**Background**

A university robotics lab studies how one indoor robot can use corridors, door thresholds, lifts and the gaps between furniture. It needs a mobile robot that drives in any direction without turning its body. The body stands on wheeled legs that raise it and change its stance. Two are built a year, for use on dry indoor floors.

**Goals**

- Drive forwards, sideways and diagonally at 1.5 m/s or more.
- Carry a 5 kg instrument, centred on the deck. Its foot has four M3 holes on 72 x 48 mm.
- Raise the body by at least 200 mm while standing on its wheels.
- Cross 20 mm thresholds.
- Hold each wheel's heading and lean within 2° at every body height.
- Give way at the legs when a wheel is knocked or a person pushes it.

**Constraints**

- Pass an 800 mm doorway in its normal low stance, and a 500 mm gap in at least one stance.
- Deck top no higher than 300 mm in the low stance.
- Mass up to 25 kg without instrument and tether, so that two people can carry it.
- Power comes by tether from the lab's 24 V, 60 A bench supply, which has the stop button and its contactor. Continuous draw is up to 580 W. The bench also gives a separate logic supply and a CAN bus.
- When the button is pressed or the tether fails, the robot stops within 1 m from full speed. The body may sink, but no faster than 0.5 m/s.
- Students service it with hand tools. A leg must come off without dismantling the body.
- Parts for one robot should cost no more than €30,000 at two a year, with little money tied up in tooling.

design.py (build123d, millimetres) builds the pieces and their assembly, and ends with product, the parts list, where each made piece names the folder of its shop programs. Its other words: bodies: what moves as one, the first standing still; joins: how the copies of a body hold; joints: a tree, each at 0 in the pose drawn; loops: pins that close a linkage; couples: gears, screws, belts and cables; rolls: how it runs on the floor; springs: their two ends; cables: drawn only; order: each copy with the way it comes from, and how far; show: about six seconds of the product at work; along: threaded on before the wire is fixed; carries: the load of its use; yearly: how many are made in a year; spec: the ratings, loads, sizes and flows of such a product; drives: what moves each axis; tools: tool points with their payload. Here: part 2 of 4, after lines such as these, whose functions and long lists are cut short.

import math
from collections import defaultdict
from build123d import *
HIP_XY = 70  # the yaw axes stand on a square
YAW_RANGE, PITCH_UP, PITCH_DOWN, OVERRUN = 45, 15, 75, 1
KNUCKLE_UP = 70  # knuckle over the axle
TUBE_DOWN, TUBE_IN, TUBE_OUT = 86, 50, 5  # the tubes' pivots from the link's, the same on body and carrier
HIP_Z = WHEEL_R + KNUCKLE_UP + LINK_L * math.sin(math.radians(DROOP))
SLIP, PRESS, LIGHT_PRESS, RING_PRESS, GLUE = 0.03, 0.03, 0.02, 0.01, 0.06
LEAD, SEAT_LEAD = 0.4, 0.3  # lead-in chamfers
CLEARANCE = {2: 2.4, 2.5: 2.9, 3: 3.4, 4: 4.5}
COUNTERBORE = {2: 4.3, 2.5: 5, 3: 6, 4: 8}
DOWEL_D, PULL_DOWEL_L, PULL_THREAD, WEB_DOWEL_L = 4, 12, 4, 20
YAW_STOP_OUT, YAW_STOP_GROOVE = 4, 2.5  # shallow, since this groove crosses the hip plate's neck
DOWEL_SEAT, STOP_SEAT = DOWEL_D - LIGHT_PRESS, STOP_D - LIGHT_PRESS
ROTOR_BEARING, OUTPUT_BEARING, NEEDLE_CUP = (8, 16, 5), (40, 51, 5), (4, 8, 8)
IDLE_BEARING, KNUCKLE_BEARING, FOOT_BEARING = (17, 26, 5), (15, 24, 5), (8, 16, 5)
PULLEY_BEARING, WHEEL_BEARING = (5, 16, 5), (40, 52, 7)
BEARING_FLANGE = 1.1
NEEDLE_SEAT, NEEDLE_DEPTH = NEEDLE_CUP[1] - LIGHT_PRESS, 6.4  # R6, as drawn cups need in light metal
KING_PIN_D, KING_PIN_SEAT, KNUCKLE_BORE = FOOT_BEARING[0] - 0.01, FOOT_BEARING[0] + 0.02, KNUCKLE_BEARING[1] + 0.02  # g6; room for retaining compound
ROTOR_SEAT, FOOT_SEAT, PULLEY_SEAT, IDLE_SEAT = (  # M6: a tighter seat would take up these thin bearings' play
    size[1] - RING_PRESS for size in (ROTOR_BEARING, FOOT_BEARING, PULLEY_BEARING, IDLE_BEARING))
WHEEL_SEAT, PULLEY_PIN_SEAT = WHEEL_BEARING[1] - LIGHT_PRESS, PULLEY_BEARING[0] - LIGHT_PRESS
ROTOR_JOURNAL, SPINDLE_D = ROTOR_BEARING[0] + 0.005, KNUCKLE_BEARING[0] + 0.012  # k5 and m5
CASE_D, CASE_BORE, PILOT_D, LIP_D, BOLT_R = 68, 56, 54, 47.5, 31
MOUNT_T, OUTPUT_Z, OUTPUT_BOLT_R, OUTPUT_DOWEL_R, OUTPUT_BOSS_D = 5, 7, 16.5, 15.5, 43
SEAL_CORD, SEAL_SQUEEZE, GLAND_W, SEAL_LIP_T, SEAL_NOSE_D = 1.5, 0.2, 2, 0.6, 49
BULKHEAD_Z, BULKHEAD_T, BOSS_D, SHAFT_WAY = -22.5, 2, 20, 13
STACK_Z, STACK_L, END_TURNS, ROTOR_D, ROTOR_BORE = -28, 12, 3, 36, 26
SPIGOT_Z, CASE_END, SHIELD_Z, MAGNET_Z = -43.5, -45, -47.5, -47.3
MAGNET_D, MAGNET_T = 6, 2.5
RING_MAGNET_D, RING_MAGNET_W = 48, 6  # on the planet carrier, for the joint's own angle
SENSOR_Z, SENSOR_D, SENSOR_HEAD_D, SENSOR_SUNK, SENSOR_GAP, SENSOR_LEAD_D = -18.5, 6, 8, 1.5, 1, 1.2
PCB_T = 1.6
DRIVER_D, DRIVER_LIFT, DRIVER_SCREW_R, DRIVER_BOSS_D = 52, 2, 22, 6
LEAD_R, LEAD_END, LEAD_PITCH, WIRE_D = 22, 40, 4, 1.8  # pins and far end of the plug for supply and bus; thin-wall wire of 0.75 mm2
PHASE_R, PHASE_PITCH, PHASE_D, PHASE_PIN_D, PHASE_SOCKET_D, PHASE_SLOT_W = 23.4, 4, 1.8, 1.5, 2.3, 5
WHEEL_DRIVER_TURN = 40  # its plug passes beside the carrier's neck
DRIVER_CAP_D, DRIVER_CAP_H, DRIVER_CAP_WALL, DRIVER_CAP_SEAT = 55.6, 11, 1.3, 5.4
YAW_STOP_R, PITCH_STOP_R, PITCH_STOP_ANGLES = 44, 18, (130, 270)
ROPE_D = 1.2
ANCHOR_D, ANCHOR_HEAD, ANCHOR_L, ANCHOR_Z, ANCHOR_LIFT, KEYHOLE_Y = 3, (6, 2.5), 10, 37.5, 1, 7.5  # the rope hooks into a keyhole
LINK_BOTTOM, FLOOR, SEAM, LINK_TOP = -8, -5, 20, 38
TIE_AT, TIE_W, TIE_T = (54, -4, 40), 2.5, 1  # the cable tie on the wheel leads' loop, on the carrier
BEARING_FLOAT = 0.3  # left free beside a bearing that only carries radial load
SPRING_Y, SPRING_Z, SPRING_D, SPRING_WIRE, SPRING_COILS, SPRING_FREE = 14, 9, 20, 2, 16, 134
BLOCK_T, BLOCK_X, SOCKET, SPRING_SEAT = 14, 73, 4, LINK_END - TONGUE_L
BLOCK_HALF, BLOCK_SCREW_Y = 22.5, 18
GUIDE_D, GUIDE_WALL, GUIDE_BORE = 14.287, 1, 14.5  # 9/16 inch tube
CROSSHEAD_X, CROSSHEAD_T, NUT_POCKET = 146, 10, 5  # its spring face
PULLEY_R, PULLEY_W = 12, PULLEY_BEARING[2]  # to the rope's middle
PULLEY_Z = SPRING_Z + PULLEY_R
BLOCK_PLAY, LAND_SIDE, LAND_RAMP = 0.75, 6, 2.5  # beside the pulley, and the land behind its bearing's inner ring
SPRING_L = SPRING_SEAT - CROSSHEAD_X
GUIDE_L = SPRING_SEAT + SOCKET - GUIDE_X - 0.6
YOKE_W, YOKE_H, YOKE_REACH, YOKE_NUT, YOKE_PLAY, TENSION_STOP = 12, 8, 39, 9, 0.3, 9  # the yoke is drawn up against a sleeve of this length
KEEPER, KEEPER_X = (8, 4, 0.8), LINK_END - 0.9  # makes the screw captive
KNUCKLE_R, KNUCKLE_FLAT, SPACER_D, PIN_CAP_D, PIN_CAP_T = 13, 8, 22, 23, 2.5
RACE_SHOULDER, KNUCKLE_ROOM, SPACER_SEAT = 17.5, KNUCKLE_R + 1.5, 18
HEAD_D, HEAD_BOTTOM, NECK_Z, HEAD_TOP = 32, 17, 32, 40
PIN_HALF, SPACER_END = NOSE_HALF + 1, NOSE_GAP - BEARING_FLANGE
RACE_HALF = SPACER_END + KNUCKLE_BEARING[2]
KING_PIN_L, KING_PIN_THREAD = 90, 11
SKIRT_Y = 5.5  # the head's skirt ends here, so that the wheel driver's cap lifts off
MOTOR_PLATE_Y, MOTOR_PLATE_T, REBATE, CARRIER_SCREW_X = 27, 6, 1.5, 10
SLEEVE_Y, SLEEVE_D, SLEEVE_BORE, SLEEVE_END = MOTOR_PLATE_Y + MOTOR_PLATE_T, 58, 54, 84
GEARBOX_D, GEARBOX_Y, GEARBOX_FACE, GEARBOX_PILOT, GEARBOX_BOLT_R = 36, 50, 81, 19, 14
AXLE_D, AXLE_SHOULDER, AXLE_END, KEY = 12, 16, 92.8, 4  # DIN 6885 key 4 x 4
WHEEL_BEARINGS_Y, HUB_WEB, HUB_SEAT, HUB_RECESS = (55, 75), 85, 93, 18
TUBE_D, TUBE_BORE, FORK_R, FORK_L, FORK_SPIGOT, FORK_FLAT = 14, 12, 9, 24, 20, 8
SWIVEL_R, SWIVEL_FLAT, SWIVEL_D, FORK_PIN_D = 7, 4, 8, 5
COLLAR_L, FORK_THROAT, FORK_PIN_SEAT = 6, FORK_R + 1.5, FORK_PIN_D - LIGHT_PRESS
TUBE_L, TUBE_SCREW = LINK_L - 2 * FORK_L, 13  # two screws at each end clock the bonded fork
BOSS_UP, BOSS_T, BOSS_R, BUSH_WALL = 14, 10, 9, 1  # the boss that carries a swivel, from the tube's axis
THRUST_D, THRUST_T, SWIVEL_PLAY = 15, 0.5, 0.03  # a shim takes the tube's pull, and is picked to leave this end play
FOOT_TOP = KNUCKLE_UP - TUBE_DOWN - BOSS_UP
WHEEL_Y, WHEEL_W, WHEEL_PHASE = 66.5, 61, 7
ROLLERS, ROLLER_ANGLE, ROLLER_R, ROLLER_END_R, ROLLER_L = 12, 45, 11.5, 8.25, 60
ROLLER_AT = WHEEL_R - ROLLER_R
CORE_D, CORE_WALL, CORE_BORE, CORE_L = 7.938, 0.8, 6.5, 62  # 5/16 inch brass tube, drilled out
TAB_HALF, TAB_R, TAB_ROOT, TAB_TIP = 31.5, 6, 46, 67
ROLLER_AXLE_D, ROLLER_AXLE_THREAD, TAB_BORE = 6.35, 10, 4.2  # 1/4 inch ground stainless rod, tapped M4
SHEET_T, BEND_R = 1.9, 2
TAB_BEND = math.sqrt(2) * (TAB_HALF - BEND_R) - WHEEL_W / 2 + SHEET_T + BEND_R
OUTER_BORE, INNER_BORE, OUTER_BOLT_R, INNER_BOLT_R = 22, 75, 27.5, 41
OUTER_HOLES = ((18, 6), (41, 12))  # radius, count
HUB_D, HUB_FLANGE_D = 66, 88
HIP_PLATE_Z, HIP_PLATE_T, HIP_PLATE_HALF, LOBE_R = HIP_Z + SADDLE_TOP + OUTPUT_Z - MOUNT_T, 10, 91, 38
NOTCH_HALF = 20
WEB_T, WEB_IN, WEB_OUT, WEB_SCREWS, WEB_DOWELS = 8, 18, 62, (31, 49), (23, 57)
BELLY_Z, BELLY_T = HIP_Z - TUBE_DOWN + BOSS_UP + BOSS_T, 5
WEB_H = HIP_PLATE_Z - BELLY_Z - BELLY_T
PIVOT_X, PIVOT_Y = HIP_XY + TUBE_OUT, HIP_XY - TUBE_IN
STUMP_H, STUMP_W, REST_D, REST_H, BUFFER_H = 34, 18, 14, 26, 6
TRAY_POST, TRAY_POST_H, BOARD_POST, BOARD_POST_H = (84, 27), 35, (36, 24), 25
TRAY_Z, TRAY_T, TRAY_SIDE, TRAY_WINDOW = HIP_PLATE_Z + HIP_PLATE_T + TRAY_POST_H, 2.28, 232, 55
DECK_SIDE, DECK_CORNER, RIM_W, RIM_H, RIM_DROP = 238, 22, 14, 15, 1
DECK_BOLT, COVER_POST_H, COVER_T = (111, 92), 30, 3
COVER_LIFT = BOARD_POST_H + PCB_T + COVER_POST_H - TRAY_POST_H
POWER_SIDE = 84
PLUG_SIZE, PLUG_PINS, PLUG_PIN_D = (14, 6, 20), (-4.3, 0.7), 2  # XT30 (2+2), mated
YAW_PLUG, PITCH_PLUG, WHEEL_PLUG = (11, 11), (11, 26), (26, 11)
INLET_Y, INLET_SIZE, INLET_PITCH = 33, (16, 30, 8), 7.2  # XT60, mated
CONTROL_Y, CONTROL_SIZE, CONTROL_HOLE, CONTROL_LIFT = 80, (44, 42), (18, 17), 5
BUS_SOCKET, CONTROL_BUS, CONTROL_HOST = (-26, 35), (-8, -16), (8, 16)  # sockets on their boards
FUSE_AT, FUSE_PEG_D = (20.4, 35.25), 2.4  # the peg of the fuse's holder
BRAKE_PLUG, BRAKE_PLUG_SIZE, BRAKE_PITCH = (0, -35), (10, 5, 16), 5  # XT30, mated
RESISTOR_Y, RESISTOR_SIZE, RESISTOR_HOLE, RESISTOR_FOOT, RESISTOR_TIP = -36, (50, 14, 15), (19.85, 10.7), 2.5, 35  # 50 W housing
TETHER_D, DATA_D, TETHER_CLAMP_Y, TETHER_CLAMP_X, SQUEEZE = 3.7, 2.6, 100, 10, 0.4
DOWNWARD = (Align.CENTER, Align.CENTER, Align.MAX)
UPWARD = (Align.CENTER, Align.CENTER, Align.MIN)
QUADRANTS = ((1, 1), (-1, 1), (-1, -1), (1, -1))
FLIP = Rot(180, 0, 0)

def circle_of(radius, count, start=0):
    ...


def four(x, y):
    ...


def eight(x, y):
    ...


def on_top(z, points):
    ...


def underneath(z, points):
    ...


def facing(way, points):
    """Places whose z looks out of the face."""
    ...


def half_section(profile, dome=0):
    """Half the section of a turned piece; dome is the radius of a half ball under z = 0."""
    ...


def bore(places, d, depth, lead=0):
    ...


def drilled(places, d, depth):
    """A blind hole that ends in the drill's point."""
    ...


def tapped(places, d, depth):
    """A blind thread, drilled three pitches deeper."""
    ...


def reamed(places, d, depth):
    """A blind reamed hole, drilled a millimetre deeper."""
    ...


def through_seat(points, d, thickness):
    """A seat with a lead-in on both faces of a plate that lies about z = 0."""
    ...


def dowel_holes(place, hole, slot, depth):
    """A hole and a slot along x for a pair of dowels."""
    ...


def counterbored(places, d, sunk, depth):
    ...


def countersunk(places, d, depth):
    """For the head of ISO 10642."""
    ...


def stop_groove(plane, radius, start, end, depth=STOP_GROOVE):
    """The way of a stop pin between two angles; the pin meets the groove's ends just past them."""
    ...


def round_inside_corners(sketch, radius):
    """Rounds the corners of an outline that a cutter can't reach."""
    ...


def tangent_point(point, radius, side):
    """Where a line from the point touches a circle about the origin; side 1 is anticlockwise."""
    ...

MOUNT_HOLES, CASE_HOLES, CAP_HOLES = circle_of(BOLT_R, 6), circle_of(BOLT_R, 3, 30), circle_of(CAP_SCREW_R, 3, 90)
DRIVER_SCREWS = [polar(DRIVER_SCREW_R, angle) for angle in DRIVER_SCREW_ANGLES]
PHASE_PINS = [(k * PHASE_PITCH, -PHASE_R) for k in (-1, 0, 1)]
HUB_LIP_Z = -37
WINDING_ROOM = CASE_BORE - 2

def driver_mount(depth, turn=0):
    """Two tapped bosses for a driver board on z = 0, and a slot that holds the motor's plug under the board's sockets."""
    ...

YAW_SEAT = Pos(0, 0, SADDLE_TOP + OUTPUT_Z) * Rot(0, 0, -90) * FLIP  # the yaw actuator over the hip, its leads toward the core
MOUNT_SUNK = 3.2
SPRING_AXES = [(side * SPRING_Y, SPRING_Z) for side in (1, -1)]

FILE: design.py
# ---------------------------------------------------------------- load compensator

def race_land(height):
    """A land on the -y wall of a pulley's slot, about the dowel. It meets the bearing's inner ring only: it backs that ring while the dowel is pressed
    through from +y, so that the balls carry none of the force, and then keeps the pulley in the middle of the slot"""
    ramp_end = LAND_SIDE / 2 + math.sqrt(LAND_RAMP ** 2 - (LAND_RAMP - height) ** 2)
    with BuildPart() as land:
        with BuildSketch(Plane.XY.shift_origin((0, -PULLEY_W / 2, 0))):
            Rectangle(2 * ramp_end, height + 1, align=(Align.CENTER, Align.MAX))
            with Locations(*[(side * ramp_end, LAND_RAMP - height) for side in (1, -1)]):
                Circle(LAND_RAMP, mode=Mode.SUBTRACT)
        extrude(amount=LAND_SIDE / 2, both=True)
    return land.part


def make_pulley_block():
    """Carries the inner pulley and the ends of both guide tubes, which look toward +z; y is up."""
    with BuildPart() as block:
        with BuildSketch():
            with Locations((0, FLOOR)):
                RectangleRounded(2 * BLOCK_HALF, PULLEY_Z + 5 - FLOOR, 1, align=(Align.CENTER, Align.MIN))
            with Locations((0, PULLEY_Z)):
                SlotCenterToCenter(2 * PULLEY_R + 3, PULLEY_W + 2 * BLOCK_PLAY, rotation=90, mode=Mode.SUBTRACT)
        extrude(amount=BLOCK_T / 2, both=True)
        add(Pos(0, PULLEY_Z) * Rot(0, 0, -90) * race_land(BLOCK_PLAY))
        bore(on_top(BLOCK_T / 2, SPRING_AXES), GUIDE_BORE, SOCKET, LEAD)
        bore(facing((1, 0, 0), [(BLOCK_HALF, PULLEY_Z, 0)]), PULLEY_PIN_SEAT, 2 * BLOCK_HALF, SEAT_LEAD)
        tapped(facing((0, -1, 0), [(side * BLOCK_SCREW_Y, FLOOR, 0) for side in (1, -1)]), 3, 8)
    return block.part


def make_tension_yoke():
    """Carries the outer pulley at its origin, and hangs on the tension screw at +x"""
    front, slot_w = 6, PULLEY_W + 2 * YOKE_PLAY
    with BuildPart() as yoke:
        with BuildSketch() as plan:
            with Locations(((YOKE_REACH - front) / 2, 0)):
                Rectangle(YOKE_REACH + front, YOKE_W)
            fillet(plan.vertices().group_by(Axis.X)[-1], 3)
            SlotOverall(2 * (YOKE_REACH - YOKE_NUT), slot_w, mode=Mode.SUBTRACT)
        extrude(amount=YOKE_H / 2, both=True)
        add(race_land(YOKE_PLAY))
        bore(facing((0, 1, 0), [(0, YOKE_W / 2, 0)]), PULLEY_PIN_SEAT, YOKE_W, SEAT_LEAD)
        bore(facing((1, 0, 0), [(YOKE_REACH, 0, 0)]), 4, YOKE_NUT + slot_w / 2)
    return yoke.part


PULLEY_ROOT, PULLEY_RIM, GROOVE_W = 2 * PULLEY_R - ROPE_D, 2 * PULLEY_R + 2, 1.5
PULLEY = [(PULLEY_SEAT, PULLEY_W / 2, 0.3), (PULLEY_RIM, PULLEY_W / 2), (PULLEY_RIM, GROOVE_W / 2), (PULLEY_ROOT, GROOVE_W / 2),
          (PULLEY_ROOT, -GROOVE_W / 2), (PULLEY_RIM, -GROOVE_W / 2), (PULLEY_RIM, -PULLEY_W / 2), (PULLEY_SEAT, -PULLEY_W / 2)]


def make_pulley():
    with BuildPart() as pulley:
        revolve(half_section(PULLEY), Axis.Z)
    return pulley.part


def make_tube(outside, inside, length):
    with BuildPart() as tube:
        with BuildSketch():
            Circle(outside / 2)
            Circle(inside / 2, mode=Mode.SUBTRACT)
        extrude(amount=length)
    return tube.part


def make_guide_tube():
    return make_tube(GUIDE_D, GUIDE_D - 2 * GUIDE_WALL, GUIDE_L)


def make_spring():
    return make_tube(SPRING_D, SPRING_D - 2 * SPRING_WIRE, SPRING_L)


def make_stop_sleeve():
    """Lies on the tension screw and keeps the springs from outweighing the bare robot; it is cut to length once that is weighed."""
    return make_tube(KEEPER[0], CLEARANCE[4], TENSION_STOP)


def make_crosshead():
    """Slides on the guide tubes; the springs bear on z = 0."""
    with BuildPart() as crosshead:
        with BuildSketch():
            SlotCenterToCenter(2 * SPRING_Y, SPRING_D)
        extrude(amount=-CROSSHEAD_T)
        with Locations((SPRING_Y, 0), (-SPRING_Y, 0)):
            Hole(GUIDE_BORE / 2)
        Hole(CLEARANCE[3] / 2)
        bore(underneath(-CROSSHEAD_T, [(0, 0)]), 10, NUT_POCKET)
    return crosshead.part


# ---------------------------------------------------------------- knuckle and wheel carrier

KNUCKLE_SEAT = KNUCKLE_UP - HEAD_TOP - BEARING_FLANGE
KNUCKLE_END = KNUCKLE_SEAT + 9
KING_PIN_Z = FOOT_TOP - BOSS_T - BEARING_FLANGE
KING_PIN_DEPTH = KING_PIN_Z + KING_PIN_L - (KNUCKLE_UP - KNUCKLE_END)
KNUCKLE = [(2 * KNUCKLE_R, 0), (2 * KNUCKLE_R, KNUCKLE_SEAT - 1, 1), (RACE_SHOULDER, KNUCKLE_SEAT - 1), (RACE_SHOULDER, KNUCKLE_SEAT),
           (SPINDLE_D, KNUCKLE_SEAT), (SPINDLE_D, KNUCKLE_END, LEAD), (0, KNUCKLE_END)]


def flats(half, top, size):
    """Two flats across y, from the round end up to z = top."""
    with Locations(*[(0, side * (half + size / 2), top) for side in (1, -1)]):
        Box(2 * size, size, 2 * size, align=DOWNWARD, mode=Mode.SUBTRACT)


def cross_seat(d, half):
    """A seat through both flats, with a lead-in on each."""
    for side in (1, -1):
        bore(facing((0, side, 0), [(0, side * half, 0)]), d, 2 * half, SEAT_LEAD)


def make_knuckle():
    """The cross of the outer joint: pin along y, spindle along +z."""
    with BuildPart() as knuckle:
        revolve(half_section(KNUCKLE, dome=KNUCKLE_R), Axis.Z)
        flats(KNUCKLE_FLAT, SPACER_D / 2 + 1.5, 2 * KNUCKLE_R)
        cross_seat(SPACER_SEAT, KNUCKLE_FLAT)
        reamed([Pos(0, 0, KNUCKLE_END)], KING_PIN_SEAT, KING_PIN_DEPTH)
    return knuckle.part


PIN_D, PIN_END = KNUCKLE_BEARING[0] - SLIP, RACE_HALF - 2
KNUCKLE_PIN = [(0, PIN_END), (PIN_D, PIN_END, LEAD), (PIN_D, -RACE_HALF), (RACE_SHOULDER, -RACE_HALF), (RACE_SHOULDER, -PIN_HALF - 0.5),
               (PIN_CAP_D, -PIN_HALF - 0.5), (PIN_CAP_D, -PIN_HALF - PIN_CAP_T, 0.8), (0, -PIN_HALF - PIN_CAP_T)]
PIN_BORE, PIN_BORE_DEPTH, PIN_THREAD = 9, 38, 8.5


def make_knuckle_pin():
    with BuildPart() as pin:
        revolve(half_section(KNUCKLE_PIN), Axis.Z)
        drilled(underneath(-PIN_HALF - PIN_CAP_T, [(0, 0)]), PIN_BORE, PIN_BORE_DEPTH)
        tapped([Pos(0, 0, PIN_END)], 4, PIN_THREAD)
    return pin.part


CAP_SEAT = RACE_HALF - PIN_HALF
PIN_CAP = [(CLEARANCE[4], PIN_CAP_T, (2.24 * 4 - CLEARANCE[4]) / 2), (PIN_CAP_D, PIN_CAP_T, 0.8), (PIN_CAP_D, 0.5), (RACE_SHOULDER, 0.5),
           (RACE_SHOULDER, CAP_SEAT), (PIN_D, CAP_SEAT), (PIN_D, CAP_SEAT - 1.5, LEAD), (CLEARANCE[4], CAP_SEAT - 1.5)]


def make_pin_cap():
    with BuildPart() as cap:
        revolve(half_section(PIN_CAP), Axis.Z)
    return cap.part


SPACER_BORE, SPACER_STEP = KNUCKLE_BEARING[0] + SLIP, SPACER_END - 1
KNUCKLE_SPACER = [(SPACER_BORE, SPACER_END, SEAT_LEAD), (RACE_SHOULDER, SPACER_END), (RACE_SHOULDER, SPACER_STEP), (SPACER_D, SPACER_STEP, 1),
                  (SPACER_D, KNUCKLE_FLAT, 1), (SPACER_SEAT + LIGHT_PRESS, KNUCKLE_FLAT), (SPACER_SEAT + LIGHT_PRESS, 0.5, LEAD),
                  (SPACER_BORE, 0.5, SEAT_LEAD)]


def make_knuckle_spacer():
    """Pressed into the knuckle from each side, so that the three go into the fork as one."""
    with BuildPart() as spacer:
        revolve(half_section(KNUCKLE_SPACER), Axis.Z)
    return spacer.part


JOINT_Y = MOTOR_PLATE_Y + REBATE  # where head and foot butt on the motor plate
HEAD_SCREW_Z, FOOT_SCREW_Z = (NECK_Z + HEAD_TOP) / 2, FOOT_TOP - BOSS_T / 2


def make_carrier_head():
    with BuildPart() as head:
        with BuildSketch(Plane.XY.offset(HEAD_BOTTOM)):
            Circle(HEAD_D / 2)
            with Locations((0, SKIRT_Y)):
                Rectangle(HEAD_D, HEAD_D, align=(Align.CENTER, Align.MIN), mode=Mode.SUBTRACT)
        extrude(amount=HEAD_TOP - HEAD_BOTTOM)
        with BuildSketch(Plane.XY.offset(NECK_Z)):
            Rectangle(HEAD_D, JOINT_Y, align=(Align.CENTER, Align.MIN))
        extrude(amount=HEAD_TOP - NECK_Z)
        bore([Pos(0, 0, HEAD_TOP)], KNUCKLE_BEARING[1], HEAD_TOP - HEAD_BOTTOM, SEAT_LEAD)
        tapped(facing((0, 1, 0), [(side * CARRIER_SCREW_X, JOINT_Y, HEAD_SCREW_Z) for side in (1, -1)]), 4, 9)
    return head.part


TUBE_PIVOTS = ((-TUBE_IN, TUBE_OUT), (TUBE_OUT, -TUBE_IN))


def make_carrier_foot():
    """Carries both tubes' swivels and the king pin's lower bearing; it is turned over for the other hand."""
    with BuildPart() as foot:
        with BuildSketch() as plan:
            Circle(HEAD_D / 2)
            Rectangle(HEAD_D, JOINT_Y, align=(Align.CENTER, Align.MIN))
            for x, y in TUBE_PIVOTS:
                SlotCenterPoint((x / 2, y / 2), (x, y), 2 * BOSS_R)
            round_inside_corners(plan, 6)
        extrude(amount=BOSS_T / 2, both=True)
        through_seat([(0, 0)], FOOT_SEAT, BOSS_T)
        through_seat(TUBE_PIVOTS, SWIVEL_D + 2 * BUSH_WALL, BOSS_T)
        tapped(facing((0, 1, 0), [(side * CARRIER_SCREW_X, JOINT_Y, 0) for side in (1, 0, -1)]), 4, 9)
    return foot.part


SLEEVE_HOLES = circle_of(BOLT_R, 4, 45)
CARRIER_SCREWS = [(side * CARRIER_SCREW_X, z) for z in (HEAD_SCREW_Z, FOOT_SCREW_Z) for side in (1, -1)] + [(0, FOOT_SCREW_Z)]


def make_motor_plate():
    """Joins head, foot and motor sleeve; z = 0 is its inboard face, y is up."""
    top, bottom, lug_w = HEAD_TOP + 2, FOOT_TOP - BOSS_T - 1, HEAD_D
    with BuildPart() as plate:
        with BuildSketch() as outline:
            Circle(CASE_D / 2 + 0.5)
            with Locations((0, (top + bottom) / 2)):
                RectangleRounded(lug_w, top - bottom, 3)
            round_inside_corners(outline, 6)
        extrude(amount=-MOTOR_PLATE_T)
        with Locations((0, NECK_Z + 10, 0), (0, FOOT_TOP - 10, 0)):  # rebates that locate head and foot
            Box(CASE_D, 20, REBATE, align=DOWNWARD, mode=Mode.SUBTRACT)
        bore(underneath(-MOTOR_PLATE_T, [(0, 0)]), SLEEVE_D, REBATE)
        Hole(SHAFT_WAY / 2)
        driver_mount(MOTOR_PLATE_T, -WHEEL_DRIVER_TURN)
        with Locations(*SLEEVE_HOLES):
            Hole(CLEARANCE[3] / 2)
        countersunk(underneath(-MOTOR_PLATE_T, CARRIER_SCREWS), 4, MOTOR_PLATE_T)
    return plate.part


def make_motor_plate_mirrored():
    with BuildPart() as plate:
        mirror(make_motor_plate(), Plane.YZ)
    return plate.part


SLEEVE_FLANGE_T, SLEEVE_SHOULDER, WHEEL_BEARING_END = 6, WHEEL_BEARINGS_Y[0] - BEARING_FLOAT, WHEEL_BEARINGS_Y[1] + WHEEL_BEARING[2]
MOTOR_SLEEVE = [(GEARBOX_PILOT, SLEEVE_END), (WHEEL_BEARING[0] - SLIP, SLEEVE_END, 1), (WHEEL_BEARING[0] - SLIP, SLEEVE_SHOULDER),
                (WHEEL_BEARING[0] + 3, SLEEVE_SHOULDER), (WHEEL_BEARING[0] + 3, GEARBOX_Y + 3.5), (SLEEVE_D, GEARBOX_Y + 3.5, 1), (SLEEVE_D, SLEEVE_Y + SLEEVE_FLANGE_T),
                (CASE_D, SLEEVE_Y + SLEEVE_FLANGE_T, LEAD), (CASE_D, SLEEVE_Y, LEAD), (SLEEVE_D - SLIP, SLEEVE_Y), (SLEEVE_D - SLIP, SLEEVE_Y - 1.2, LEAD),
                (SLEEVE_BORE, SLEEVE_Y - 1.2), (SLEEVE_BORE, GEARBOX_Y + 0.5), (GEARBOX_D + 0.4, GEARBOX_Y + 0.5, LEAD), (GEARBOX_D + 0.4, GEARBOX_FACE),
                (GEARBOX_PILOT, GEARBOX_FACE, LEAD)]
GEARBOX_HOLES = circle_of(GEARBOX_BOLT_R, 4)


def make_motor_sleeve():
    """Holds the gearmotor inside the wheel and carries the wheel's two bearings; z runs along the axle."""
    with BuildPart() as sleeve:
        revolve(half_section(MOTOR_SLEEVE), Axis.Z)
        bore(underneath(SLEEVE_Y, SLEEVE_HOLES), 3, SLEEVE_FLANGE_T)
        countersunk(on_top(SLEEVE_END, GEARBOX_HOLES), 3, SLEEVE_END - GEARBOX_FACE)
    return sleeve.part


# ---------------------------------------------------------------- mecanum wheel

HUB_OUT, HUB_IN = WHEEL_Y + WHEEL_W / 2 - SHEET_T, WHEEL_Y - WHEEL_W / 2 + SHEET_T
HUB_FLANGE_T, PLATE_PLAY, HUB_LIP = 6, 0.2, WHEEL_BEARING_END + 0.4
WHEEL_HUB = [(HUB_RECESS, HUB_OUT + SHEET_T), (OUTER_BORE - PLATE_PLAY, HUB_OUT + SHEET_T, LEAD), (OUTER_BORE - PLATE_PLAY, HUB_OUT), (HUB_D, HUB_OUT, LEAD),
             (HUB_D, HUB_IN + HUB_FLANGE_T), (HUB_FLANGE_D, HUB_IN + HUB_FLANGE_T, LEAD), (HUB_FLANGE_D, HUB_IN, LEAD), (INNER_BORE - PLATE_PLAY, HUB_IN),
             (INNER_BORE - PLATE_PLAY, HUB_IN - SHEET_T, LEAD), (CASE_D + 2, HUB_IN - SHEET_T), (CASE_D + 2, SLEEVE_Y + SLEEVE_FLANGE_T + 1),
             (SLEEVE_D + 3, SLEEVE_Y + SLEEVE_FLANGE_T + 1), (SLEEVE_D + 3, WHEEL_BEARINGS_Y[0] - 0.5), (WHEEL_SEAT, WHEEL_BEARINGS_Y[0] - 0.5, LEAD),
             (WHEEL_SEAT, WHEEL_BEARING_END), (WHEEL_BEARING[1] - 4, WHEEL_BEARING_END), (WHEEL_BEARING[1] - 4, HUB_LIP),
             (WHEEL_BEARING[0] + 2, HUB_LIP), (WHEEL_BEARING[0] + 2, HUB_WEB), (AXLE_D, HUB_WEB, LEAD), (AXLE_D, HUB_SEAT), (HUB_RECESS, HUB_SEAT)]
OUTER_BOLTS, INNER_BOLTS = circle_of(OUTER_BOLT_R, 4), circle_of(INNER_BOLT_R, 4, 45)
KEYWAY_TOP = AXLE_D / 2 + 1.8


def make_wheel_hub():
    """Its two bearings take weight and tilt; the gearbox's shaft takes only torque and thrust."""
    with BuildPart() as hub:
        revolve(half_section(WHEEL_HUB), Axis.Z)
        with BuildSketch(Plane.XY.offset(HUB_WEB)):
            Rectangle(KEYWAY_TOP, KEY, align=(Align.MIN, Align.CENTER))
        extrude(amount=HUB_SEAT - HUB_WEB, mode=Mode.SUBTRACT)
        tapped(on_top(HUB_OUT, OUTER_BOLTS), 3, 8)
        bore(underneath(HUB_IN, INNER_BOLTS), 3, HUB_FLANGE_T)
    return hub.part


WHEEL_SPACER_L = WHEEL_BEARINGS_Y[1] - WHEEL_BEARINGS_Y[0] - WHEEL_BEARING[2]
WHEEL_SPACER = [(WHEEL_BEARING[1] - 4, WHEEL_SPACER_L), (WHEEL_BEARING[1] - PLATE_PLAY, WHEEL_SPACER_L, LEAD),
                (WHEEL_BEARING[1] - PLATE_PLAY, 0, LEAD), (WHEEL_BEARING[1] - 4, 0)]


def make_wheel_spacer():
    """Lies between the outer rings of the wheel's bearings"""
    return turned(WHEEL_SPACER)


RACE_SPACER = [(WHEEL_BEARING[0] + PLATE_PLAY, WHEEL_SPACER_L, SEAT_LEAD), (WHEEL_BEARING[0] + 3.6, WHEEL_SPACER_L), (WHEEL_BEARING[0] + 3.6, 0),
               (WHEEL_BEARING[0] + PLATE_PLAY, 0, SEAT_LEAD)]


def make_race_spacer():
    """Lies between their inner rings"""
    return turned(RACE_SPACER)


TAB_HOLE = (WHEEL_W / 2 - TAB_BEND - SHEET_T - BEND_R) / math.sqrt(2)  # from the end of the bend
TOOTH = [(TAB_TIP, TAB_BEND - 2), (TAB_TIP, TAB_BEND), (TAB_ROOT, TAB_BEND), (TAB_ROOT, TAB_BEND - 1.5), (TAB_ROOT - 2, TAB_BEND - 1.5),
         (TAB_ROOT - 2, TAB_BEND + 18)]  # the gap behind each tab takes the brake's die


def tab_outline(plane, hole):
    """A tab beyond its bend, which lies along x."""
    centre = Vector(ROLLER_AT, TAB_HOLE)
    inner, outer = (centre + Vector(tangent_point((x - ROLLER_AT, -TAB_HOLE), TAB_R, side)) for x, side in ((TAB_ROOT, -1), (TAB_TIP, 1)))
    with BuildSketch(plane) as tab:
        with BuildLine():
            Polyline(inner, (TAB_ROOT, 0), (TAB_TIP, 0), outer)
            ThreePointArc(outer, centre + Vector(0, TAB_R), inner)
        make_face()
        with Locations(centre):
            Circle(hole / 2, mode=Mode.SUBTRACT)
    return tab.sketch


def plate_holes(outer):
    """Bore, holes in the disc, and the hole in each tab."""
    if outer:
        return OUTER_BORE, OUTER_BOLTS + [at for radius, count in OUTER_HOLES for at in circle_of(radius, count)], TAB_BORE
    return INNER_BORE, INNER_BOLTS, TAB_BORE


def wheel_plate(outer, hand):
    """A saw-toothed disc on z = 0 with twelve tabs bent up toward the rollers."""
    centre, holes, tab_hole = plate_holes(outer)
    bend = Axis((0, TAB_BEND, SHEET_T + BEND_R), (1, 0, 0))
    beyond = Plane(Pos(bend.position) * Rot(ROLLER_ANGLE, 0, 0) * Pos(0, 0, -SHEET_T - BEND_R))
    with BuildPart() as tab:
        with BuildSketch(Plane.XZ.offset(-TAB_BEND)):
            with Locations((TAB_ROOT, 0)):
                Rectangle(TAB_TIP - TAB_ROOT, SHEET_T, align=Align.MIN)
        revolve(axis=bend, revolution_arc=ROLLER_ANGLE)
        extrude(tab_outline(beyond, tab_hole), SHEET_T, dir=beyond.z_dir)
    with BuildPart() as plate:
        with BuildSketch():
            Polygon(*[Vector(point).rotate(Axis.Z, 360 * k / ROLLERS) for k in range(ROLLERS) for point in TOOTH], align=None)
            Circle(centre / 2, mode=Mode.SUBTRACT)
            with Locations(*holes):
                Circle(CLEARANCE[3] / 2, mode=Mode.SUBTRACT)
        extrude(amount=SHEET_T)
        with PolarLocations(0, ROLLERS):
            add(tab.part)
        if hand > 0:
            mirror(about=Plane.XZ, mode=Mode.REPLACE)
    return plate.part


def make_outer_plate_right():
    return wheel_plate(True, 1)


def make_outer_plate_left():
    return wheel_plate(True, -1)


def make_inner_plate_right():
    return wheel_plate(False, 1)


def make_inner_plate_left():
    return wheel_plate(False, -1)


def make_roller():
    """A barrel whose outline makes the wheel round."""
    with BuildPart() as roller:
        with BuildSketch(Plane.XZ):
            with BuildLine():
                tread = ThreePointArc((ROLLER_END_R, -ROLLER_L / 2), (ROLLER_R, 0), (ROLLER_END_R, ROLLER_L / 2))
                Polyline(tread @ 1, (CORE_D / 2, ROLLER_L / 2), (CORE_D / 2, -ROLLER_L / 2), tread @ 0)
            make_face()
        revolve(axis=Axis.Z)
    return roller.part


def make_roller_core():
    return make_tube(CORE_D, CORE_BORE, CORE_L)


ROLLER_AXLE = [(0, TAB_HALF), (ROLLER_AXLE_D, TAB_HALF), (ROLLER_AXLE_D, -TAB_HALF), (0, -TAB_HALF)]


def make_roller_axle():
    """The roller turns on it, and a screw clamps each tab against its end."""
    with BuildPart() as axle:
        revolve(half_section(ROLLER_AXLE), Axis.Z)
        tapped([end * Pos(0, 0, TAB_HALF) for end in (Location(), FLIP)], 4, ROLLER_AXLE_THREAD)
    return axle.part


# ---------------------------------------------------------------- lower tubes

SWIVEL_END, SWIVEL_THREAD = BOSS_UP + BOSS_T + SWIVEL_PLAY + THRUST_T, 10.5  # screw and washer bear on this end, so the swivel stays free
SWIVEL = [(2 * SWIVEL_R, 0), (2 * SWIVEL_R, BOSS_UP - BUSH_WALL, 0.3), (SWIVEL_D - 0.04, BOSS_UP - BUSH_WALL), (SWIVEL_D - 0.04, SWIVEL_END, 0.3),
          (0, SWIVEL_END)]


def make_swivel():
    with BuildPart() as swivel:
        revolve(half_section(SWIVEL, dome=SWIVEL_R), Axis.Z)
        flats(SWIVEL_FLAT, FORK_R + 2, 2 * SWIVEL_R)
        cross_seat(FORK_PIN_D + 2 * BUSH_WALL, SWIVEL_FLAT)
        tapped([Pos(0, 0, SWIVEL_END)], 5, SWIVEL_THREAD)
    return swivel.part


TUBE_FORK = [(2 * FORK_R, 0), (2 * FORK_R, FORK_L - 9), (TUBE_D + 1, FORK_L - 3), (TUBE_D + 1, FORK_L), (TUBE_BORE - 0.15, FORK_L),
             (TUBE_BORE - 0.15, FORK_L + FORK_SPIGOT, 1), (0, FORK_L + FORK_SPIGOT)]


def make_tube_fork():
    with BuildPart() as fork:
        revolve(half_section(TUBE_FORK, dome=FORK_R), Axis.Z)
        flats(FORK_FLAT, FORK_L, FORK_L)
        with Locations((0, 0, FORK_THROAT)):
            Box(3 * FORK_R, 2 * SWIVEL_FLAT + 0.2, 3 * FORK_R, align=DOWNWARD, mode=Mode.SUBTRACT)
        cross_seat(FORK_PIN_SEAT, FORK_FLAT)
        bore(facing((0, 1, 0), [(0, TUBE_D / 2, FORK_L + TUBE_SCREW)]), 3, TUBE_D)
    return fork.part


TUBE_COLLAR = [(TUBE_D + 0.1, COLLAR_L, LEAD), (2 * FORK_R, COLLAR_L, 0.8), (2 * FORK_R, 0), (TUBE_D + 0.1, 0)]


def make_tube_collar():
    """Keeps the carbon tube's end from splitting."""
    with BuildPart() as collar:
        revolve(half_section(TUBE_COLLAR), Axis.Z)
    return collar.part


# ---------------------------------------------------------------- core and deck

HIPS = four(HIP_XY, HIP_XY)
WEB_HOLES = [at for radius in WEB_SCREWS for at in circle_of(radius, 4)]
WEB_SUNK = 4.5
SIDES = [Rot(0, 0, 90 * k) for k in range(4)]
RESISTOR_FEET = [(side * RESISTOR_HOLE[0], -side * RESISTOR_HOLE[1]) for side in (1, -1)]
RESISTOR_HOLES = [(x, RESISTOR_Y + y) for x, y in RESISTOR_FEET]


def hip_place(sx, sy):
    return Pos(sx * HIP_XY, sy * HIP_XY, HIP_Z) * Rot(0, 0, math.degrees(math.atan2(sy, sx)))


def make_hip_plate():
    """Carries the four yaw actuators; z = 0 is its underside."""
    with BuildPart() as plate:
        with BuildSketch() as plan:
            Rectangle(2 * HIP_PLATE_HALF, 2 * HIP_PLATE_HALF)
            with Locations(*HIPS):
                Circle(LOBE_R)
            with PolarLocations(WEB_OUT + 20, 4):  # ways for the legs' leads
                Rectangle(40, 2 * NOTCH_HALF, mode=Mode.SUBTRACT)
            round_inside_corners(plan, 6)
            Circle(WEB_IN, mode=Mode.SUBTRACT)
        extrude(amount=HIP_PLATE_T)
        bore(on_top(HIP_PLATE_T, HIPS), CASE_D + 1, HIP_PLATE_T - MOUNT_T)
        bore(on_top(MOUNT_T, HIPS), PILOT_D, MOUNT_T)
        for quadrant in QUADRANTS:
            under = Pos(0, 0, -HIP_Z) * hip_place(*quadrant)
            seat = Pos(0, 0, -HIP_PLATE_Z) * hip_place(*quadrant) * YAW_SEAT
            counterbored([seat * at for at in on_top(MOUNT_T, MOUNT_HOLES)], 3, MOUNT_SUNK, MOUNT_T)
            stop_groove(Plane(under), YAW_STOP_R, 180 - YAW_RANGE, 180 + YAW_RANGE, YAW_STOP_GROOVE)
        counterbored(on_top(HIP_PLATE_T, WEB_HOLES), 4, WEB_SUNK, HIP_PLATE_T)
        for side in SIDES:
            dowel_holes(side, *WEB_DOWELS[::-1], HIP_PLATE_T)
        with Locations(*eight(*TRAY_POST), *four(*BOARD_POST), *RESISTOR_HOLES):
            Hole(3 / 2)
    return plate.part


def make_core_web():
    """Stands between hip plate and belly plate: x outward, y up."""
    with BuildPart() as web:
        with BuildSketch():
            with Locations(((WEB_IN + WEB_OUT) / 2, WEB_H / 2)):
                Rectangle(WEB_OUT - WEB_IN, WEB_H)
                RectangleRounded(WEB_OUT - WEB_IN - 18, WEB_H - 36, 8, mode=Mode.SUBTRACT)
        extrude(amount=WEB_T / 2, both=True)
        for way, y in ((-1, 0), (1, WEB_H)):
            tapped(facing((0, way, 0), [(x, y, 0) for x in WEB_SCREWS]), 4, 12)
            reamed(facing((0, way, 0), [(x, y, 0) for x in WEB_DOWELS]), DOWEL_SEAT, WEB_DOWEL_L / 2)
    return web.part


def make_belly_plate():
    with BuildPart() as plate:
        with BuildSketch() as plan:
            for turn in (0, 90):
                RectangleRounded(2 * WEB_OUT + 4, 28, 4, rotation=turn)
            round_inside_corners(plan, 40)
            Circle(WEB_IN - 4, mode=Mode.SUBTRACT)
        extrude(amount=BELLY_T)
        with Locations(*WEB_HOLES):
            Hole(CLEARANCE[4] / 2)
        for side in SIDES:
            dowel_holes(side, *WEB_DOWELS[::-1], BELLY_T)
    return plate.part


def make_pivot_block():
    """Carries one swivel of each of two neighbouring legs, and a rest foot between them; z = 0 is its top."""
    with BuildPart() as block:
        with BuildSketch() as plan:
            SlotCenterPoint((PIVOT_X, 0), (PIVOT_X, PIVOT_Y), 2 * BOSS_R)
            SlotCenterPoint(((WEB_DOWELS[0] + PIVOT_X - 1) / 2, 0), (WEB_DOWELS[0], 0), STUMP_W)
            round_inside_corners(plan, 8)
        extrude(amount=-BOSS_T)
        with BuildSketch():
            with Locations((PIVOT_X, 0)):
                RectangleRounded(2 * BOSS_R, STUMP_W, 4)
        extrude(amount=-STUMP_H)
        bore(underneath(-BOSS_T, [(PIVOT_X, PIVOT_Y), (PIVOT_X, -PIVOT_Y)]), SWIVEL_D + 2 * BUSH_WALL, BOSS_T, SEAT_LEAD)
        dowel_holes(Location(), *WEB_DOWELS[::-1], BOSS_T)
        with Locations(*[(x, 0) for x in WEB_SCREWS]):
            Hole(CLEARANCE[4] / 2)
        tapped(underneath(-STUMP_H, [(PIVOT_X, 0)]), 4, 10)
    return block.part


REST_GRIP = 17
REST_FOOT = [(CLEARANCE[4], 0), (REST_D + 2, 0), (REST_D + 2, -4), (REST_D, -REST_H, 1),
             (COUNTERBORE[4], -REST_H), (COUNTERBORE[4], -REST_GRIP), (CLEARANCE[4], -REST_GRIP)]

def make_rest_foot():
    with BuildPart() as foot:
        revolve(half_section(REST_FOOT), Axis.Z)
    return foot.part


CONTROL_HOLES = [(x, CONTROL_Y + y) for x, y in four(*CONTROL_HOLE)]
CLAMP_HOLES = [(side * TETHER_CLAMP_X, TETHER_CLAMP_Y) for side in (1, -1)]


def make_tray():
    with BuildPart() as tray:
        with BuildSketch():
            RectangleRounded(TRAY_SIDE, TRAY_SIDE, DECK_CORNER - 3)
            with Locations(*HIPS):
                Circle(CASE_D / 2 + 1, mode=Mode.SUBTRACT)
            with BuildSketch(mode=Mode.SUBTRACT) as window:  # over the power board
                Polygon(*sorted(eight(TRAY_WINDOW, 28), key=lambda at: math.atan2(at[1], at[0])), align=None)
                fillet(window.vertices(), 5)
            for turn in (45, -45):  # ways for the yaw drivers' plugs
                Rectangle(2 * HIP_XY, PLUG_SIZE[0] + 6, rotation=turn, mode=Mode.SUBTRACT)
            with Locations(*eight(*TRAY_POST), *eight(*DECK_BOLT), *CONTROL_HOLES, *CLAMP_HOLES):
                Circle(CLEARANCE[3] / 2, mode=Mode.SUBTRACT)
        extrude(amount=TRAY_T)
    return tray.part


def make_deck_rim():
    """A rounded bumper with thicker corners, whose pads carry the clear cover; z = 0 is the tray's underside."""
    inside, corner_l, swell, pad_d = DECK_SIDE - 2 * RIM_W, 36, 1.2, 9

    def frame(more):
        with BuildPart() as ring:
            with BuildSketch(Plane.XY.offset(-RIM_DROP - more)):
                RectangleRounded(DECK_SIDE + 2 * more, DECK_SIDE + 2 * more, DECK_CORNER + more)
                RectangleRounded(inside - 2 * more, inside - 2 * more, DECK_CORNER - RIM_W - more, mode=Mode.SUBTRACT)
            extrude(amount=RIM_H + 2 * more)
            fillet(ring.edges().group_by(Axis.Z)[-1], 5 + more)
            fillet(ring.faces().sort_by(Axis.Z)[0].outer_wire().edges(), 1.5 + more)
        return ring.part

    with BuildPart() as rim:
        add(frame(swell))
        for turn in (0, 90):
            Box(2 * DECK_SIDE, DECK_SIDE - 2 * corner_l, 4 * RIM_H, rotation=(0, 0, turn), mode=Mode.SUBTRACT)
        add(frame(0))
        with Locations(*eight(*DECK_BOLT)):
            Cylinder(pad_d / 2, COVER_LIFT, align=UPWARD)
            Hole(3.6 / 2)
        with Locations((CONTROL_HOST[0], (DECK_SIDE - RIM_W) / 2)):  # a lug in which the cover squeezes the data cable
            Cylinder(pad_d / 2, COVER_LIFT, align=UPWARD)
            with Locations((0, 0, COVER_LIFT)):
                Box(DATA_D + 0.2, pad_d, DATA_D - SQUEEZE, align=DOWNWARD, mode=Mode.SUBTRACT)
        with BuildSketch(Plane.XY.offset(TRAY_T)):  # rebate for the tray
            RectangleRounded(TRAY_SIDE + 1, TRAY_SIDE + 1, DECK_CORNER - 2.5)
        extrude(amount=-RIM_H, mode=Mode.SUBTRACT)
        with Locations(*HIPS):
            Hole(CASE_D / 2 + 1.5)
    return rim.part


def make_deck_cover():
    """Lies on the rim's pads and on four posts; a payload is screwed through it into the posts."""
    with BuildPart() as cover:
        with BuildSketch():
            RectangleRounded(DECK_SIDE - 2, DECK_SIDE - 2, 10)
            with Locations(*eight(*DECK_BOLT), *four(*BOARD_POST)):
                Circle(4 / 2, mode=Mode.SUBTRACT)
        extrude(amount=COVER_T)
    return cover.part


POWER_Z = HIP_PLATE_Z + HIP_PLATE_T + BOARD_POST_H
TETHER_Z = POWER_Z + PCB_T + INLET_SIZE[2] / 2
CLAMP_H = 9


def make_tether_clamp():
    """Squeezes the two supply wires against the tray's underside"""
    with BuildPart() as clamp:
        with BuildSketch():
            SlotCenterToCenter(2 * TETHER_CLAMP_X, 8)
        extrude(amount=-CLAMP_H)
        with Locations((TETHER_CLAMP_X, 0), (-TETHER_CLAMP_X, 0)):
            Hole(CLEARANCE[3] / 2)
        with BuildSketch(Plane.XZ):
            with GridLocations(INLET_PITCH, 0, 2, 1):
                SlotOverall(2 * (TETHER_D - SQUEEZE), TETHER_D + 0.2, rotation=90)
        extrude(amount=4, both=True, mode=Mode.SUBTRACT)
    return clamp.part


def board(size, holes, pins=()):
    with BuildPart() as blank:
        with BuildSketch():
            RectangleRounded(*size, 3)
            with Locations(*holes):
                Circle(3.2 / 2, mode=Mode.SUBTRACT)
            for d, places in pins:
                with Locations(*places):
                    Circle(d / 2, mode=Mode.SUBTRACT)
        extrude(amount=PCB_T)
    return blank.part


DRIVE_PLUGS = [((sx * x, sy * y), turn) for k, (sx, sy) in enumerate(QUADRANTS)  # place and turn; the 24 V pin is on each plug's -x
               for (x, y), turn in ((YAW_PLUG, 135 + 90 * k), (PITCH_PLUG, 90 - 90 * sy), (WHEEL_PLUG, -90 * sx))]


def make_power_board():
    drives = [Pos(*at) * Rot(0, 0, turn) * Pos(x, 0) for at, turn in DRIVE_PLUGS for x in PLUG_PINS]
    inlet = [(side * INLET_PITCH / 2, INLET_Y) for side in (1, -1)]
    brake = [(BRAKE_PLUG[0] + side * BRAKE_PITCH / 2, BRAKE_PLUG[1]) for side in (1, -1)]
    return board((POWER_SIDE, POWER_SIDE), four(*BOARD_POST), ((PLUG_PIN_D, drives), (PLUG_PIN_D, brake), (2.7, inlet), (FUSE_PEG_D, [FUSE_AT])))


def make_controller_board():
    return board(CONTROL_SIZE, four(*CONTROL_HOLE))


# ---------------------------------------------------------------- bought parts

SCREW_HEADS = {"ISO4762": {2: (3.8, 2, 1.5), 2.5: (4.5, 2.5, 2), 3: (5.5, 3, 2.5), 4: (7, 4, 3)},  # across, high, key
               "ISO7380": {3: (5.7, 1.65, 2), 4: (7.6, 2.2, 2.5), 5: (9.5, 2.75, 3)},
               "ISO10642": {3: (6.72, 1.86, 2), 4: (8.96, 2.48, 2.5)}}


def hex_socket(top, key, depth):
    with BuildSketch(Plane.XY.offset(top)) as socket:
        RegularPolygon(key / 2, 6, major_radius=False)
    extrude(socket.sketch, -depth, mode=Mode.SUBTRACT)


def make_screw(standard, d, length):
    across, high, key = SCREW_HEADS[standard][d]
    head = {"ISO4762": [(0, high), (across, high, 0.1 * d), (across, 0), (d, 0)],
            "ISO7380": [(0, high), (0.5 * across, high), (0.9 * across, 0.4 * high), (across, 0.15 * high), (across, 0), (d, 0)],
            "ISO10642": [(0, 0), (across, 0), (d, -high)]}[standard]
    with BuildPart() as screw:
        revolve(half_section(head + [(d, -length, 0.1 * d), (0, -length)]), Axis.Z)
        hex_socket(head[0][1], key, 0.55 * high)
    return screw.part


def make_lock_nut(d, flats_across):
    with BuildPart() as nut:
        with BuildSketch():
            RegularPolygon(flats_across / 2, 6, major_radius=False)
        extrude(amount=0.8 * d)
        Cylinder(0.45 * flats_across, d + 1, align=UPWARD)
        Hole(d / 2)
    return nut.part


POST_STUD, LARGE_WASHER, SMALL_WASHER = 6, (15, 5.3, 1.2), (7, 3.2, 0.5)


def make_post(length, stud=POST_STUD):
    with BuildPart() as post:
        with BuildSketch():
            RegularPolygon(5.5 / 2, 6, major_radius=False)
        extrude(amount=length)
        if stud:
            Cylinder(3 / 2, stud, align=DOWNWARD)
        bore([Pos(0, 0, length)], 3, min(9, length))
    return post.part


def make_dowel(d, length, thread=0, depth=0):
    with BuildPart() as dowel:
        revolve(half_section([(0, length), (d, length, 0.1 * d), (d, 0, 0.1 * d), (0, 0)]), Axis.Z)
        if thread:
            bore([FLIP], thread, depth)
    return dowel.part


def make_inner_ring(size):
    inside, outside, width = size
    return make_tube(inside + 0.32 * (outside - inside), inside, width)


def make_outer_ring(size, flanged=False):
    inside, outside, width = size
    with BuildPart() as ring:
        Cylinder(outside / 2, width, align=UPWARD)
        if flanged:
            Cylinder(outside / 2 + 1, BEARING_FLANGE, align=UPWARD)
        Hole((inside + 0.32 * (outside - inside)) / 2 + 0.25)
    return ring.part


def make_carbon_tube():
    with BuildPart() as tube:
        Cylinder(TUBE_D / 2, TUBE_L, align=UPWARD)
        Hole(TUBE_BORE / 2)
        bore(facing((0, 1, 0), [(0, TUBE_D / 2, z) for z in (TUBE_SCREW, TUBE_L - TUBE_SCREW)]), 3.1, TUBE_D)
    return tube.part


def make_swivel_bush():
    with BuildPart() as bush:
        Cylinder(SWIVEL_D / 2 + BUSH_WALL, BOSS_T - BUSH_WALL, align=UPWARD)
        Cylinder(15 / 2, BUSH_WALL, align=DOWNWARD)
        Hole(SWIVEL_D / 2)
    return bush.part


def turned(profile):
    with BuildPart() as part:
        revolve(half_section(profile), Axis.Z)
    return part.part


def make_magnet():
    return turned([(0, MAGNET_T), (MAGNET_D, MAGNET_T, 0.2), (MAGNET_D, 0, 0.2), (0, 0)])


def make_needle_cup():
    """Open on z = 0; a stepped mandrel presses it in flush, since a drawn cup must not be driven against a shoulder."""
    inside, outside, width = NEEDLE_CUP
    needles = inside + 0.02  # F8 as fitted
    return turned([(0, width), (outside, width, LEAD), (outside, 0), (needles, 0, LEAD), (needles, NEEDLE_DEPTH), (0, NEEDLE_DEPTH)])


def make_output_seal():
    with BuildPart() as ring:
        Torus((OUTPUT_BOSS_D + SEAL_CORD) / 2, SEAL_CORD / 2)
    return ring.part


def make_output_encoder():
    """A potted read head; z is the distance from the actuator's axis."""
    tip, seat, top = RING_MAGNET_D / 2 + SENSOR_GAP, CASE_D / 2 - SENSOR_SUNK, CASE_D / 2 + SENSOR_SUNK
    return turned([(0, top), (SENSOR_HEAD_D - 0.4, top), (SENSOR_HEAD_D - 0.4, seat), (SENSOR_D - 0.1, seat), (SENSOR_D - 0.1, tip, LEAD), (0, tip)])


def make_rest_buffer():
    stem = COUNTERBORE[4] + 0.4
    return turned([(0, 4), (stem, 4, 1), (stem, 0), (REST_D, 0), (REST_D - 1, -BUFFER_H, 1.5), (0, -BUFFER_H)])


STATOR_TOP = STACK_Z - 0.5
WINDING_END = STATOR_TOP - STACK_L - END_TURNS + 0.5


def make_stator():
    inside, wound, bottom = ROTOR_D + 0.8, WINDING_ROOM - 1.5, STATOR_TOP - STACK_L
    return turned([(inside + 2, STATOR_TOP + END_TURNS, 1), (wound, STATOR_TOP + END_TURNS, 1), (wound, STATOR_TOP), (CASE_BORE - GLUE, STATOR_TOP),
                   (CASE_BORE - GLUE, bottom), (wound, bottom), (wound, WINDING_END, 1), (inside + 2, WINDING_END, 1), (inside + 2, bottom),
                   (inside, bottom), (inside, STATOR_TOP), (inside + 2, STATOR_TOP)])


PHASE_PLUG_L = WINDING_END - SHIELD_Z


def make_phase_plug():
    """The motor's three leads end in it. Its pins pass up through the driver board's spring sockets, so the board fits one way and lifts off."""
    with BuildPart() as plug:
        with BuildSketch():
            with Locations((0, -PHASE_R)):
                SlotCenterToCenter(2 * PHASE_PITCH, PHASE_SLOT_W - 0.2)
        extrude(amount=-PHASE_PLUG_L)
        with Locations(*PHASE_PINS):
            Cylinder(PHASE_PIN_D / 2, DRIVER_LIFT + PCB_T + 3, align=UPWARD)
    return plug.part


def make_phase_socket():
    """Three open-ended spring sockets in a strip that lies on the driver board."""
    with BuildPart() as socket:
        with BuildSketch():
            with Locations((0, -PHASE_R)):
                SlotCenterToCenter(2 * PHASE_PITCH, 3.2)
        extrude(amount=2.5)
        with Locations(*PHASE_PINS):
            Cylinder(PHASE_SOCKET_D / 2 - 0.05, PCB_T, align=DOWNWARD)
            Hole(PHASE_PIN_D / 2)
    return socket.part


def make_rotor():
    bottom = STATOR_TOP - STACK_L
    return turned([(ROTOR_BORE, STATOR_TOP), (ROTOR_D, STATOR_TOP), (ROTOR_D, bottom),
                   (ROTOR_BORE + 2.5, bottom), (ROTOR_BORE + 2.5, HUB_LIP_Z), (ROTOR_BORE, HUB_LIP_Z)])


WHEEL_MOTOR_D, WHEEL_MOTOR_BASE, WHEEL_MOTOR_END, GEARBOX_MIDDLE = 42, GEARBOX_Y - 2.5, SLEEVE_Y - 0.5, GEARBOX_Y + 16


def make_wheel_stator():
    return turned([(5.2, GEARBOX_Y), (50, GEARBOX_Y), (50, WHEEL_MOTOR_BASE), (WHEEL_MOTOR_D - 6, WHEEL_MOTOR_BASE),
                   (WHEEL_MOTOR_D - 6, WHEEL_MOTOR_END + 2.5), (5.2, WHEEL_MOTOR_END + 2.5)])


def make_wheel_rotor():
    """Bell and shaft of the outrunner, with the encoder's magnet on its tail."""
    rim, tail = WHEEL_MOTOR_BASE - 0.7, MOTOR_PLATE_Y + MAGNET_Z - SHIELD_Z
    return turned([(0, GEARBOX_MIDDLE - 0.5), (5, GEARBOX_MIDDLE - 0.5), (5, WHEEL_MOTOR_END + 2.3), (WHEEL_MOTOR_D - 5.2, WHEEL_MOTOR_END + 2.3),
                   (WHEEL_MOTOR_D - 5.2, rim), (WHEEL_MOTOR_D, rim), (WHEEL_MOTOR_D, WHEEL_MOTOR_END, 1), (MAGNET_D, WHEEL_MOTOR_END), (MAGNET_D, tail), (0, tail)])


def make_gearbox_case():
    with BuildPart() as case:
        revolve(half_section([(AXLE_SHOULDER + 0.2, SLEEVE_END - 0.5), (GEARBOX_PILOT - SLIP, SLEEVE_END - 0.5, LEAD),
                              (GEARBOX_PILOT - SLIP, GEARBOX_FACE), (GEARBOX_D, GEARBOX_FACE, 0.8),
                              (GEARBOX_D, GEARBOX_Y), (5.2, GEARBOX_Y), (5.2, GEARBOX_MIDDLE - 0.1), (22.2, GEARBOX_MIDDLE - 0.1), (22.2, GEARBOX_MIDDLE + 5.1),
                              (AXLE_SHOULDER + 0.2, GEARBOX_MIDDLE + 5.1)]), Axis.Z)
        bore(on_top(GEARBOX_FACE, GEARBOX_HOLES), 3, 7)
    return case.part


def make_gearbox_output():
    with BuildPart() as output:
        revolve(half_section([(0, AXLE_END), (AXLE_D - SLIP, AXLE_END, LEAD), (AXLE_D - SLIP, HUB_WEB), (AXLE_SHOULDER, HUB_WEB), (AXLE_SHOULDER, GEARBOX_MIDDLE + 5),
                              (22, GEARBOX_MIDDLE + 5), (22, GEARBOX_MIDDLE), (0, GEARBOX_MIDDLE)]), Axis.Z)
        with BuildSketch(Plane.XY.offset(HUB_WEB + 0.3)):
            Rectangle(KEYWAY_TOP - 0.2, KEY - SLIP, align=(Align.MIN, Align.CENTER))
        extrude(amount=7)
        bore([Pos(0, 0, AXLE_END)], 5, 11)
    return output.part


TERMINAL_THREAD, TERMINAL_L = 10, 16


def make_rope_terminal():
    with BuildPart() as terminal:
        revolve(half_section([(0, TERMINAL_THREAD), (3, TERMINAL_THREAD), (3, 0, 0.3), (0, 0)]), Axis.Z)
        with BuildSketch(Plane.XY.offset(TERMINAL_THREAD)):  # swaged to a hexagon, by which it is held
            RegularPolygon(4 / 2, 6, major_radius=False)
        extrude(amount=TERMINAL_L - TERMINAL_THREAD)
    return terminal.part


def make_rope_anchor():
    across, high = ANCHOR_HEAD
    return turned([(0, high), (across, high, LEAD), (across, 0), (ANCHOR_D, 0), (ANCHOR_D, -ANCHOR_L, LEAD), (0, -ANCHOR_L)])


def make_brake_resistor():
    with BuildPart() as resistor:
        Box(*RESISTOR_SIZE, align=UPWARD)
        with Locations(*RESISTOR_FEET):
            Box(9, 8, RESISTOR_FOOT, align=UPWARD)
            Hole(3.2 / 2)
        with Locations((0, 0, RESISTOR_SIZE[2] / 2)):
            Cylinder(1, 2 * RESISTOR_TIP, rotation=(0, 90, 0))
    return resistor.part


def make_lead_clip():
    with BuildPart() as clip:
        Box(11, 6, 2 * WIRE_D + 0.2, align=UPWARD)
        with Locations((0, 0, WIRE_D)):
            Box(3 * WIRE_D + 1, 6, WIRE_D + 0.3, mode=Mode.SUBTRACT)
    return clip.part


def make_cable_tie():
    span = 2 * (WIRE_D + 0.2)
    with BuildPart() as tie:
        with BuildSketch():
            SlotCenterToCenter(span, WIRE_D + 2 * TIE_T)
            with Locations((0, -WIRE_D / 2)):
                Rectangle(4.5, 4, align=(Align.CENTER, Align.MAX))
            SlotCenterToCenter(span, WIRE_D - SQUEEZE, mode=Mode.SUBTRACT)
        extrude(amount=TIE_W / 2, both=True)
    return tie.part


def make_plug(size):
    with BuildPart() as plug:
        with BuildSketch():
            RectangleRounded(*size[:2], 2)
        extrude(amount=size[2])
    return plug.part


# ---------------------------------------------------------------- where each copy goes, what it moves with, and in which order

PLACES, BODIES = defaultdict(list), defaultdict(list, core=[])
JOINS, JOINTS, LOOPS, COUPLES, DRIVES, SPRINGS, CABLES, WHEELS = [], [], [], [], [], [], [], []
UP, DOWN = (0, 0, 1), (0, 0, -1)


def point(place, x=0, y=0, z=0):
    return [round(v, 4) for v in (place * Pos(x, y, z)).position]


def direction(place, way=UP):
    return [round(v, 6) for v in ((place * Pos(*way)).position - place.position).normalized()]


def copy(piece, place, body):
    PLACES[piece].append(place)
    name = f"{piece}-{len(PLACES[piece])}"
    BODIES[body].append(name)
    return name


def hinge(name, on, moves, place, way=UP, **words):
    JOINTS.append({"name": name, "type": "hinge", "on": on, "moves": moves, "at": point(place), "axis": direction(place, way), **words})


class Bench:
    """The steps that build one group; places are given in the bench's frame, and ways in the frame of the place."""

    def __init__(self, name, frame=Location(), steps=None):
        self.name, self.frame, self.steps = name, frame, [] if steps is None else steps

    def at(self, frame):
        return Bench(self.name, frame, self.steps)

    def step(self, names, place, way, travel, then=None):
        """Seen from its place outward, a piece travels along `way` and makes the move `then`, both in the frame of that place."""
        turn = Rot(place.orientation)
        way_in = {"path": [point(turn, *Vector(way) * travel), point(turn, *then)]} if then else {"from": direction(place, way), "travel": travel}
        self.steps.append({"put": names, **way_in} if any("put" in step for step in self.steps) else {"put": names})

    def put(self, piece, body, place=Location(), way=UP, travel=30, then=None, **joins):
        """One copy, from the side that `way` names in its own frame; joins are given as press=copy, glue=copy and so on."""
        return self.put_all(piece, body, [place], way, travel, then, **joins)[0]

    def put_all(self, piece, body, places, way=UP, travel=30, then=None, **joins):
        names = [copy(piece, self.frame * place, body) for place in places]
        JOINS.extend([name, other, kind] for name in names for kind, other in joins.items())
        self.step(names, self.frame * places[0], way, travel, then)
        return names

    def screw(self, piece, body, places):
        return self.put_all(piece, body, places, UP, int(piece.split("x")[-1]) + 5)

    def bearing(self, piece, inner_body, outer_body, place, way, travel=12, then=None):
        rings = [copy(f"{piece} inner", self.frame * place, inner_body), copy(f"{piece} outer", self.frame * place, outer_body)]
        self.step(rings, self.frame * place, way, travel, then)
        return rings

    def take(self, group, way=UP, travel=30, then=None):
        self.steps.append({"group": group.name, "steps": group.steps})
        self.step(["@" + group.name], self.frame, way, travel, then)


def press(*pairs):
    JOINS.extend([a, b, "press"] for a, b in pairs)


def via(body, place, at, way):
    return [body, point(place, *at), direction(place, way)]


DRIVER_PLUG_Z = DRIVER_LIFT + PCB_T + PLUG_SIZE[1] / 2


def fit_driver(bench, body, cap, aside=None):
    """Driver board and cap on the bench's z = 0, over the pins of the motor's plug."""
    driver = Bench(f"driver {len(PLACES['Driver board']) + 1}", bench.frame)
    pcb = driver.put("Driver board", body, Pos(0, 0, DRIVER_LIFT))
    driver.put("Driver plug", body, Pos(0, LEAD_END, DRIVER_PLUG_Z) * Rot(90, 0, 0), (0, 1, 0), 10, solder=pcb)
    driver.put("Phase socket", body, Pos(0, 0, DRIVER_LIFT + PCB_T), solder=pcb)
    bench.take(driver, UP, 8)
    bench.put(cap, body, travel=10, then=aside)
    bench.screw("Cap screw M2.5x8", body, on_top(DRIVER_CAP_SEAT, DRIVER_SCREWS))
